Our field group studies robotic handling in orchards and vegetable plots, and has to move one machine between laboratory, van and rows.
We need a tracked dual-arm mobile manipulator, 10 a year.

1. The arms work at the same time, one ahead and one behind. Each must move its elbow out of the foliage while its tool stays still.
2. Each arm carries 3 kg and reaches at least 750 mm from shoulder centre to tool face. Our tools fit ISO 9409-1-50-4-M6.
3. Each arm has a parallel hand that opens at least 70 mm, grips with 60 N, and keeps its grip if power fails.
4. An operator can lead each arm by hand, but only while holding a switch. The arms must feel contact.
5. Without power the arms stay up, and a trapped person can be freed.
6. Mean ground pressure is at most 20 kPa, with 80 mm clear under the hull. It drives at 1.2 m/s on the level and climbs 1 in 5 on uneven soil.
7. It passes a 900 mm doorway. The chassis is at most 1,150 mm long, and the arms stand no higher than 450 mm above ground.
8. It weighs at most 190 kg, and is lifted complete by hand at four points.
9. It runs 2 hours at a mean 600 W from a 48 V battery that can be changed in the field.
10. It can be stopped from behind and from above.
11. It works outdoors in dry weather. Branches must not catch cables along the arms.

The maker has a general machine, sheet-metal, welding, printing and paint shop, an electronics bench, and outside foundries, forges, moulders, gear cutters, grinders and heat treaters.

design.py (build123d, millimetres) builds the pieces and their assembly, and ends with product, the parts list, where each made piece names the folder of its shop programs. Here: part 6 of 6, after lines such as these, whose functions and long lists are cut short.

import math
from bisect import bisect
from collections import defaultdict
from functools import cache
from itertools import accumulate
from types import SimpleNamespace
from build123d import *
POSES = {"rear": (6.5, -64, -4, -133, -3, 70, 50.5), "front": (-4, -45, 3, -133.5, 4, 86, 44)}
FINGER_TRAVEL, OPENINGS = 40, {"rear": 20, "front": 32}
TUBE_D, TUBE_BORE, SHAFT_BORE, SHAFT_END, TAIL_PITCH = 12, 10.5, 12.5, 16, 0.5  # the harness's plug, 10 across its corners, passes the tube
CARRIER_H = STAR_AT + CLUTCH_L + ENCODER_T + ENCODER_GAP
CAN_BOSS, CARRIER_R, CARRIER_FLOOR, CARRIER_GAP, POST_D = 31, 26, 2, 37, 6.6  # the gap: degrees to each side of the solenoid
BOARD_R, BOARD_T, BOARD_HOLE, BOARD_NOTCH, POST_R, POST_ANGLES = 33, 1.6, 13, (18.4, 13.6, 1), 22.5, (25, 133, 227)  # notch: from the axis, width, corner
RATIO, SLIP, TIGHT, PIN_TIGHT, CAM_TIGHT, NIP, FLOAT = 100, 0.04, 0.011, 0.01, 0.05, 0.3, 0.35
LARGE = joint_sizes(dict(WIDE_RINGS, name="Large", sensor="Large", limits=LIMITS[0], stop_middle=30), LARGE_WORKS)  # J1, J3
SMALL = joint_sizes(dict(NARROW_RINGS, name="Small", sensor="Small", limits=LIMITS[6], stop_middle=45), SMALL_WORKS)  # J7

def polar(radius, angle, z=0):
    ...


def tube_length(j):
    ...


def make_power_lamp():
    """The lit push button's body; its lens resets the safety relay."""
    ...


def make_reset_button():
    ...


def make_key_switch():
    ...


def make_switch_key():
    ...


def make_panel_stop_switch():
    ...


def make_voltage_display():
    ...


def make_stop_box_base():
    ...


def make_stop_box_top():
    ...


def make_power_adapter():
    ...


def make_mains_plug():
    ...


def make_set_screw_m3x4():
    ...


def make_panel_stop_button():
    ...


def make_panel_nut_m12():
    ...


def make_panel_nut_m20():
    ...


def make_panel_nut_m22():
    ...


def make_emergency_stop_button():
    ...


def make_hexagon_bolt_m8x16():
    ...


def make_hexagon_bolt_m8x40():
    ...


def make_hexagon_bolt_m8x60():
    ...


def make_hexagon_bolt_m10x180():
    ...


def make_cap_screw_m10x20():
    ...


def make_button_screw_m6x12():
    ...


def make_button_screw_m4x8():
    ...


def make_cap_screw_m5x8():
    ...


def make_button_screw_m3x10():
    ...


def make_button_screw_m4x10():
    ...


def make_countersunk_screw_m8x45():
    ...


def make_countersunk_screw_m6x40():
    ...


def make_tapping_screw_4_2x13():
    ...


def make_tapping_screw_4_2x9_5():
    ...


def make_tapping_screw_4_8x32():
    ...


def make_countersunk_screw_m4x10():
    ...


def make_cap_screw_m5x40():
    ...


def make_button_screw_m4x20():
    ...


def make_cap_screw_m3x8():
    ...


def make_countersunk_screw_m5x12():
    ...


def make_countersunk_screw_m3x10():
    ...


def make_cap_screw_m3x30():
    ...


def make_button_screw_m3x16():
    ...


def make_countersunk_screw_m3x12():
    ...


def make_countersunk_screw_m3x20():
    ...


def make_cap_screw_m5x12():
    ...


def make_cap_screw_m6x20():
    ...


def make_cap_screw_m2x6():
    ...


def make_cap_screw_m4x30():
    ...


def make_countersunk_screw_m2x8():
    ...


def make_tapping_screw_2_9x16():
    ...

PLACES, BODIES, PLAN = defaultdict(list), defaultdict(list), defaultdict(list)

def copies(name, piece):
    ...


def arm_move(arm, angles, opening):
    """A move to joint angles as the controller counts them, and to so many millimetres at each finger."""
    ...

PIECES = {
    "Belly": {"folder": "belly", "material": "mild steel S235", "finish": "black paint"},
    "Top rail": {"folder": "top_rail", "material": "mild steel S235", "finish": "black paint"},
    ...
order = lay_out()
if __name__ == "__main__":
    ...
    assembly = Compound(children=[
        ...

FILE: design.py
        *copies("Power lamp", make_power_lamp()),  # Power lamp
        *copies("Reset button", make_reset_button()),  # Reset button
        *copies("Key switch", make_key_switch()),  # Key switch
        *copies("Switch key", make_switch_key()),  # Switch key
        *copies("Panel stop switch", make_panel_stop_switch()),  # Panel stop switch
        *copies("Panel stop button", make_panel_stop_button()),  # Panel stop button
        *copies("Panel nut M12", make_panel_nut_m12()),  # Panel nut M12
        *copies("Panel nut M20", make_panel_nut_m20()),  # Panel nut M20
        *copies("Panel nut M22", make_panel_nut_m22()),  # Panel nut M22
        *copies("Voltage display", make_voltage_display()),  # Voltage display
        *copies("Stop box base", make_stop_box_base()),  # Stop box base
        *copies("Stop box top", make_stop_box_top()),  # Stop box top
        *copies("Emergency stop button", make_emergency_stop_button()),  # Emergency stop button
        *copies("Power adapter", make_power_adapter()),  # Power adapter
        *copies("Mains plug", make_mains_plug()),  # Mains plug
        *copies("Hexagon bolt M8x16", make_hexagon_bolt_m8x16()),  # Hexagon bolt M8x16
        *copies("Hexagon bolt M8x40", make_hexagon_bolt_m8x40()),  # Hexagon bolt M8x40
        *copies("Hexagon bolt M8x60", make_hexagon_bolt_m8x60()),  # Hexagon bolt M8x60
        *copies("Hexagon bolt M10x180", make_hexagon_bolt_m10x180()),  # Hexagon bolt M10x180
        *copies("Cap screw M10x20", make_cap_screw_m10x20()),  # Cap screw M10x20
        *copies("Button screw M6x12", make_button_screw_m6x12()),  # Button screw M6x12
        *copies("Button screw M4x8", make_button_screw_m4x8()),  # Button screw M4x8
        *copies("Cap screw M5x8", make_cap_screw_m5x8()),  # Cap screw M5x8
        *copies("Button screw M4x10", make_button_screw_m4x10()),  # Button screw M4x10
        *copies("Countersunk screw M8x45", make_countersunk_screw_m8x45()),  # Countersunk screw M8x45
        *copies("Countersunk screw M6x40", make_countersunk_screw_m6x40()),  # Countersunk screw M6x40
        *copies("Tapping screw 4.2x13", make_tapping_screw_4_2x13()),  # Tapping screw 4.2x13
        *copies("Tapping screw 4.2x9.5", make_tapping_screw_4_2x9_5()),  # Tapping screw 4.2x9.5
        *copies("Tapping screw 4.8x32", make_tapping_screw_4_8x32()),  # Tapping screw 4.8x32
        *copies("Countersunk screw M4x10", make_countersunk_screw_m4x10()),  # Countersunk screw M4x10
        *copies("Cap screw M5x40", make_cap_screw_m5x40()),  # Cap screw M5x40
        *copies("Button screw M4x20", make_button_screw_m4x20()),  # Button screw M4x20
        *copies("Cap screw M3x8", make_cap_screw_m3x8()),  # Cap screw M3x8
        *copies("Set screw M3x4", make_set_screw_m3x4()),  # Set screw M3x4
        *copies("Countersunk screw M5x12", make_countersunk_screw_m5x12()),  # Countersunk screw M5x12
        *copies("Countersunk screw M3x10", make_countersunk_screw_m3x10()),  # Countersunk screw M3x10
        *copies("Cap screw M3x30", make_cap_screw_m3x30()),  # Cap screw M3x30
        *copies("Button screw M3x16", make_button_screw_m3x16()),  # Button screw M3x16
        *copies("Button screw M3x10", make_button_screw_m3x10()),  # Button screw M3x10
        *copies("Countersunk screw M3x12", make_countersunk_screw_m3x12()),  # Countersunk screw M3x12
        *copies("Countersunk screw M3x20", make_countersunk_screw_m3x20()),  # Countersunk screw M3x20
        *copies("Cap screw M5x12", make_cap_screw_m5x12()),  # Cap screw M5x12
        *copies("Cap screw M6x20", make_cap_screw_m6x20()),  # Cap screw M6x20
        *copies("Cap screw M2x6", make_cap_screw_m2x6()),  # Cap screw M2x6
        *copies("Cap screw M4x30", make_cap_screw_m4x30()),  # Cap screw M4x30
        *copies("Countersunk screw M2x8", make_countersunk_screw_m2x8()),  # Countersunk screw M2x8
        *copies("Tapping screw 2.9x16", make_tapping_screw_2_9x16()),  # Tapping screw 2.9x16
    ])

    product = {
        "name": "Tracked dual-arm mobile manipulator robot",
        "yearly": 10,
        "pieces": PIECES,
        "bodies": dict(BODIES),
        # The ranges of the arms' joints are the controller's; just beyond them a lug on each bearing plate meets the end of its groove, so that no joint can twist its harness off or run its two links into each other
        **{key: PLAN[key] for key in ("joins", "joints", "loops", "couples", "springs", "drives", "tools")},
        "rolls": {"along": [0, 1, 0], "wheels": []},  # on its tracks, 540 mm to a turn of the sprockets
        # Rails
        #   48 V, 70 A: battery (with its protection) > main fuse in the power box > two branches.
        #     Tracks: contactor > two track drivers (17 A each, 34 at peak; 6 mm2, 40 A fuses). It closes 0.5 s after the precharge relay, which passes 2.2 A at most.
        #     Inverter (35 A; 10 mm2, 50 A fuse): ahead of the contactor, and started by the key switch, so that the arms' computers run on through a stop.
        #     Charging socket, two poles: 1.5 mm2, 15 A fuse and diode, so that its pins are dead. Key switch and display: 0.5 mm2, 2 A fuse. Converter: 5 A fuse.
        #   24 V, 5 A: converter in the power box > chassis controller with radio receiver, safety relay, network switch, lamp, both hull fans, user socket (four poles, with CAN).
        #   230 V, 6.5 A: inverter > the two 48 V, 12.5 A supplies in the arm controller; each feeds its computer, its fan, and through the computer's power switch one arm, with 4 A mean and 8 A at most.
        #     What an arm gives back as it brakes or lowers goes into its chopper, at 52 V.
        #   Earth: hull, controller tray and hood each have a stud, wired to the inverter's earth.
        # Loads
        #   Track motors with brakes and encoders: their drivers, by one 9 mm cable each; the drivers take CAN from the chassis controller.
        #   Joint motors, brake solenoids and strain gauges: the driver board of the same cartridge, by their own leads; both encoders' readers are on that board.
        #     The brake has a 0.5 A fuse and a PicoBlade plug (125 V, 1 A).
        #     A relay on the board, closed without power, shorts the motor's windings half a second after the power has gone, so that a released arm sinks slowly.
        #   Driver boards: 48 V and bus by the arm cable to the base, then by the 4 mm torsion harness (2 x 0.5 mm2 in FEP, and a twisted pair; Nano-Fit, 250 V 8 A) from board to board through the cable tubes.
        #     The bus is terminated in the computer, and by the jumper of board 7.
        #   Each board makes its own 12 V, 5 V and 3.3 V. Status lights: the switched output of board 1. Keypad: 5 V and bus from board 7. The grip's guiding keys: the keypad's inputs.
        #   Hand motor with its driver, encoder and brake (0.6 A at peak): 1 A fuse and PicoBlade plug on board 7 > 4 x 0.14 mm2 > wrist plug (60 V, 4 A) > hand lead.
        #   Enabling switch in each grip: two channels, 4 x 0.08 mm2 > the base's second socket > the controller's socket > the enabling input of that arm's computer, which allows guiding by hand only while it is closed.
        #   Both stop buttons lie in the safety relay's two channels. Its instant contacts make track drivers and arm computers brake; half a second later
        #     it drops the tracks' contactor and the arms' power switches, and all brakes fall in. The lit button on the tail resets it.
        "cables": PLAN["cables"],
        "order": order,
        "tolerances": {
            **{f"{j.works} rotor shaft": {"features": [{"at": [(SHAFT_END + CAM_TIGHT) / 2, 0, j.spline_w / 2], "size": "js6"}]} for j in (LARGE, SMALL)},
            **{f"{j.works} cable tube": {"features": [{"at": [(TUBE_D - SLIP) / 2, 0, tube_length(j) / 2], "size": "js7"}]} for j in (LARGE, SMALL)},
            "Board carrier": {"features": [{"at": list(polar(POST_R + POST_D / 2 - 1, POST_ANGLES[1], -CARRIER_H)), "place": 0.05}]},
        },
        "show": [
            {"move": {"roll": 540, "right track": 360, "left track": 360}, "seconds": 1.5},
            {"move": {**arm_move("rear", (60, 35, 20, -95, -20, 125, 0), 40), **arm_move("front", (-65, 30, -25, -85, 30, 150, 100), 40)}, "seconds": 2},
            {"move": {**arm_move("rear", (60, 45, 20, -95, -20, 135, 0), 4), **arm_move("front", (-65, 40, -25, -70, 30, 150, 100), 4)}, "seconds": 1},
            {"move": {**arm_move("rear", (-50, -10, -35, -120, 40, 110, 110), 4), **arm_move("front", (50, -15, 35, -125, -45, 100, -30), 4)}, "seconds": 2},
            {"move": {**arm_move("rear", POSES["rear"], OPENINGS["rear"]), **arm_move("front", POSES["front"], OPENINGS["front"])}, "seconds": 1.5},
        ],
        # Outdoors means in dry weather: arms and controller are not sealed against rain
        "spec": {"grams": 190000, "size": [None, 778, None], "volts": 48, "watts": 600, "run_hours": 2, "use": "outdoor"},
    }
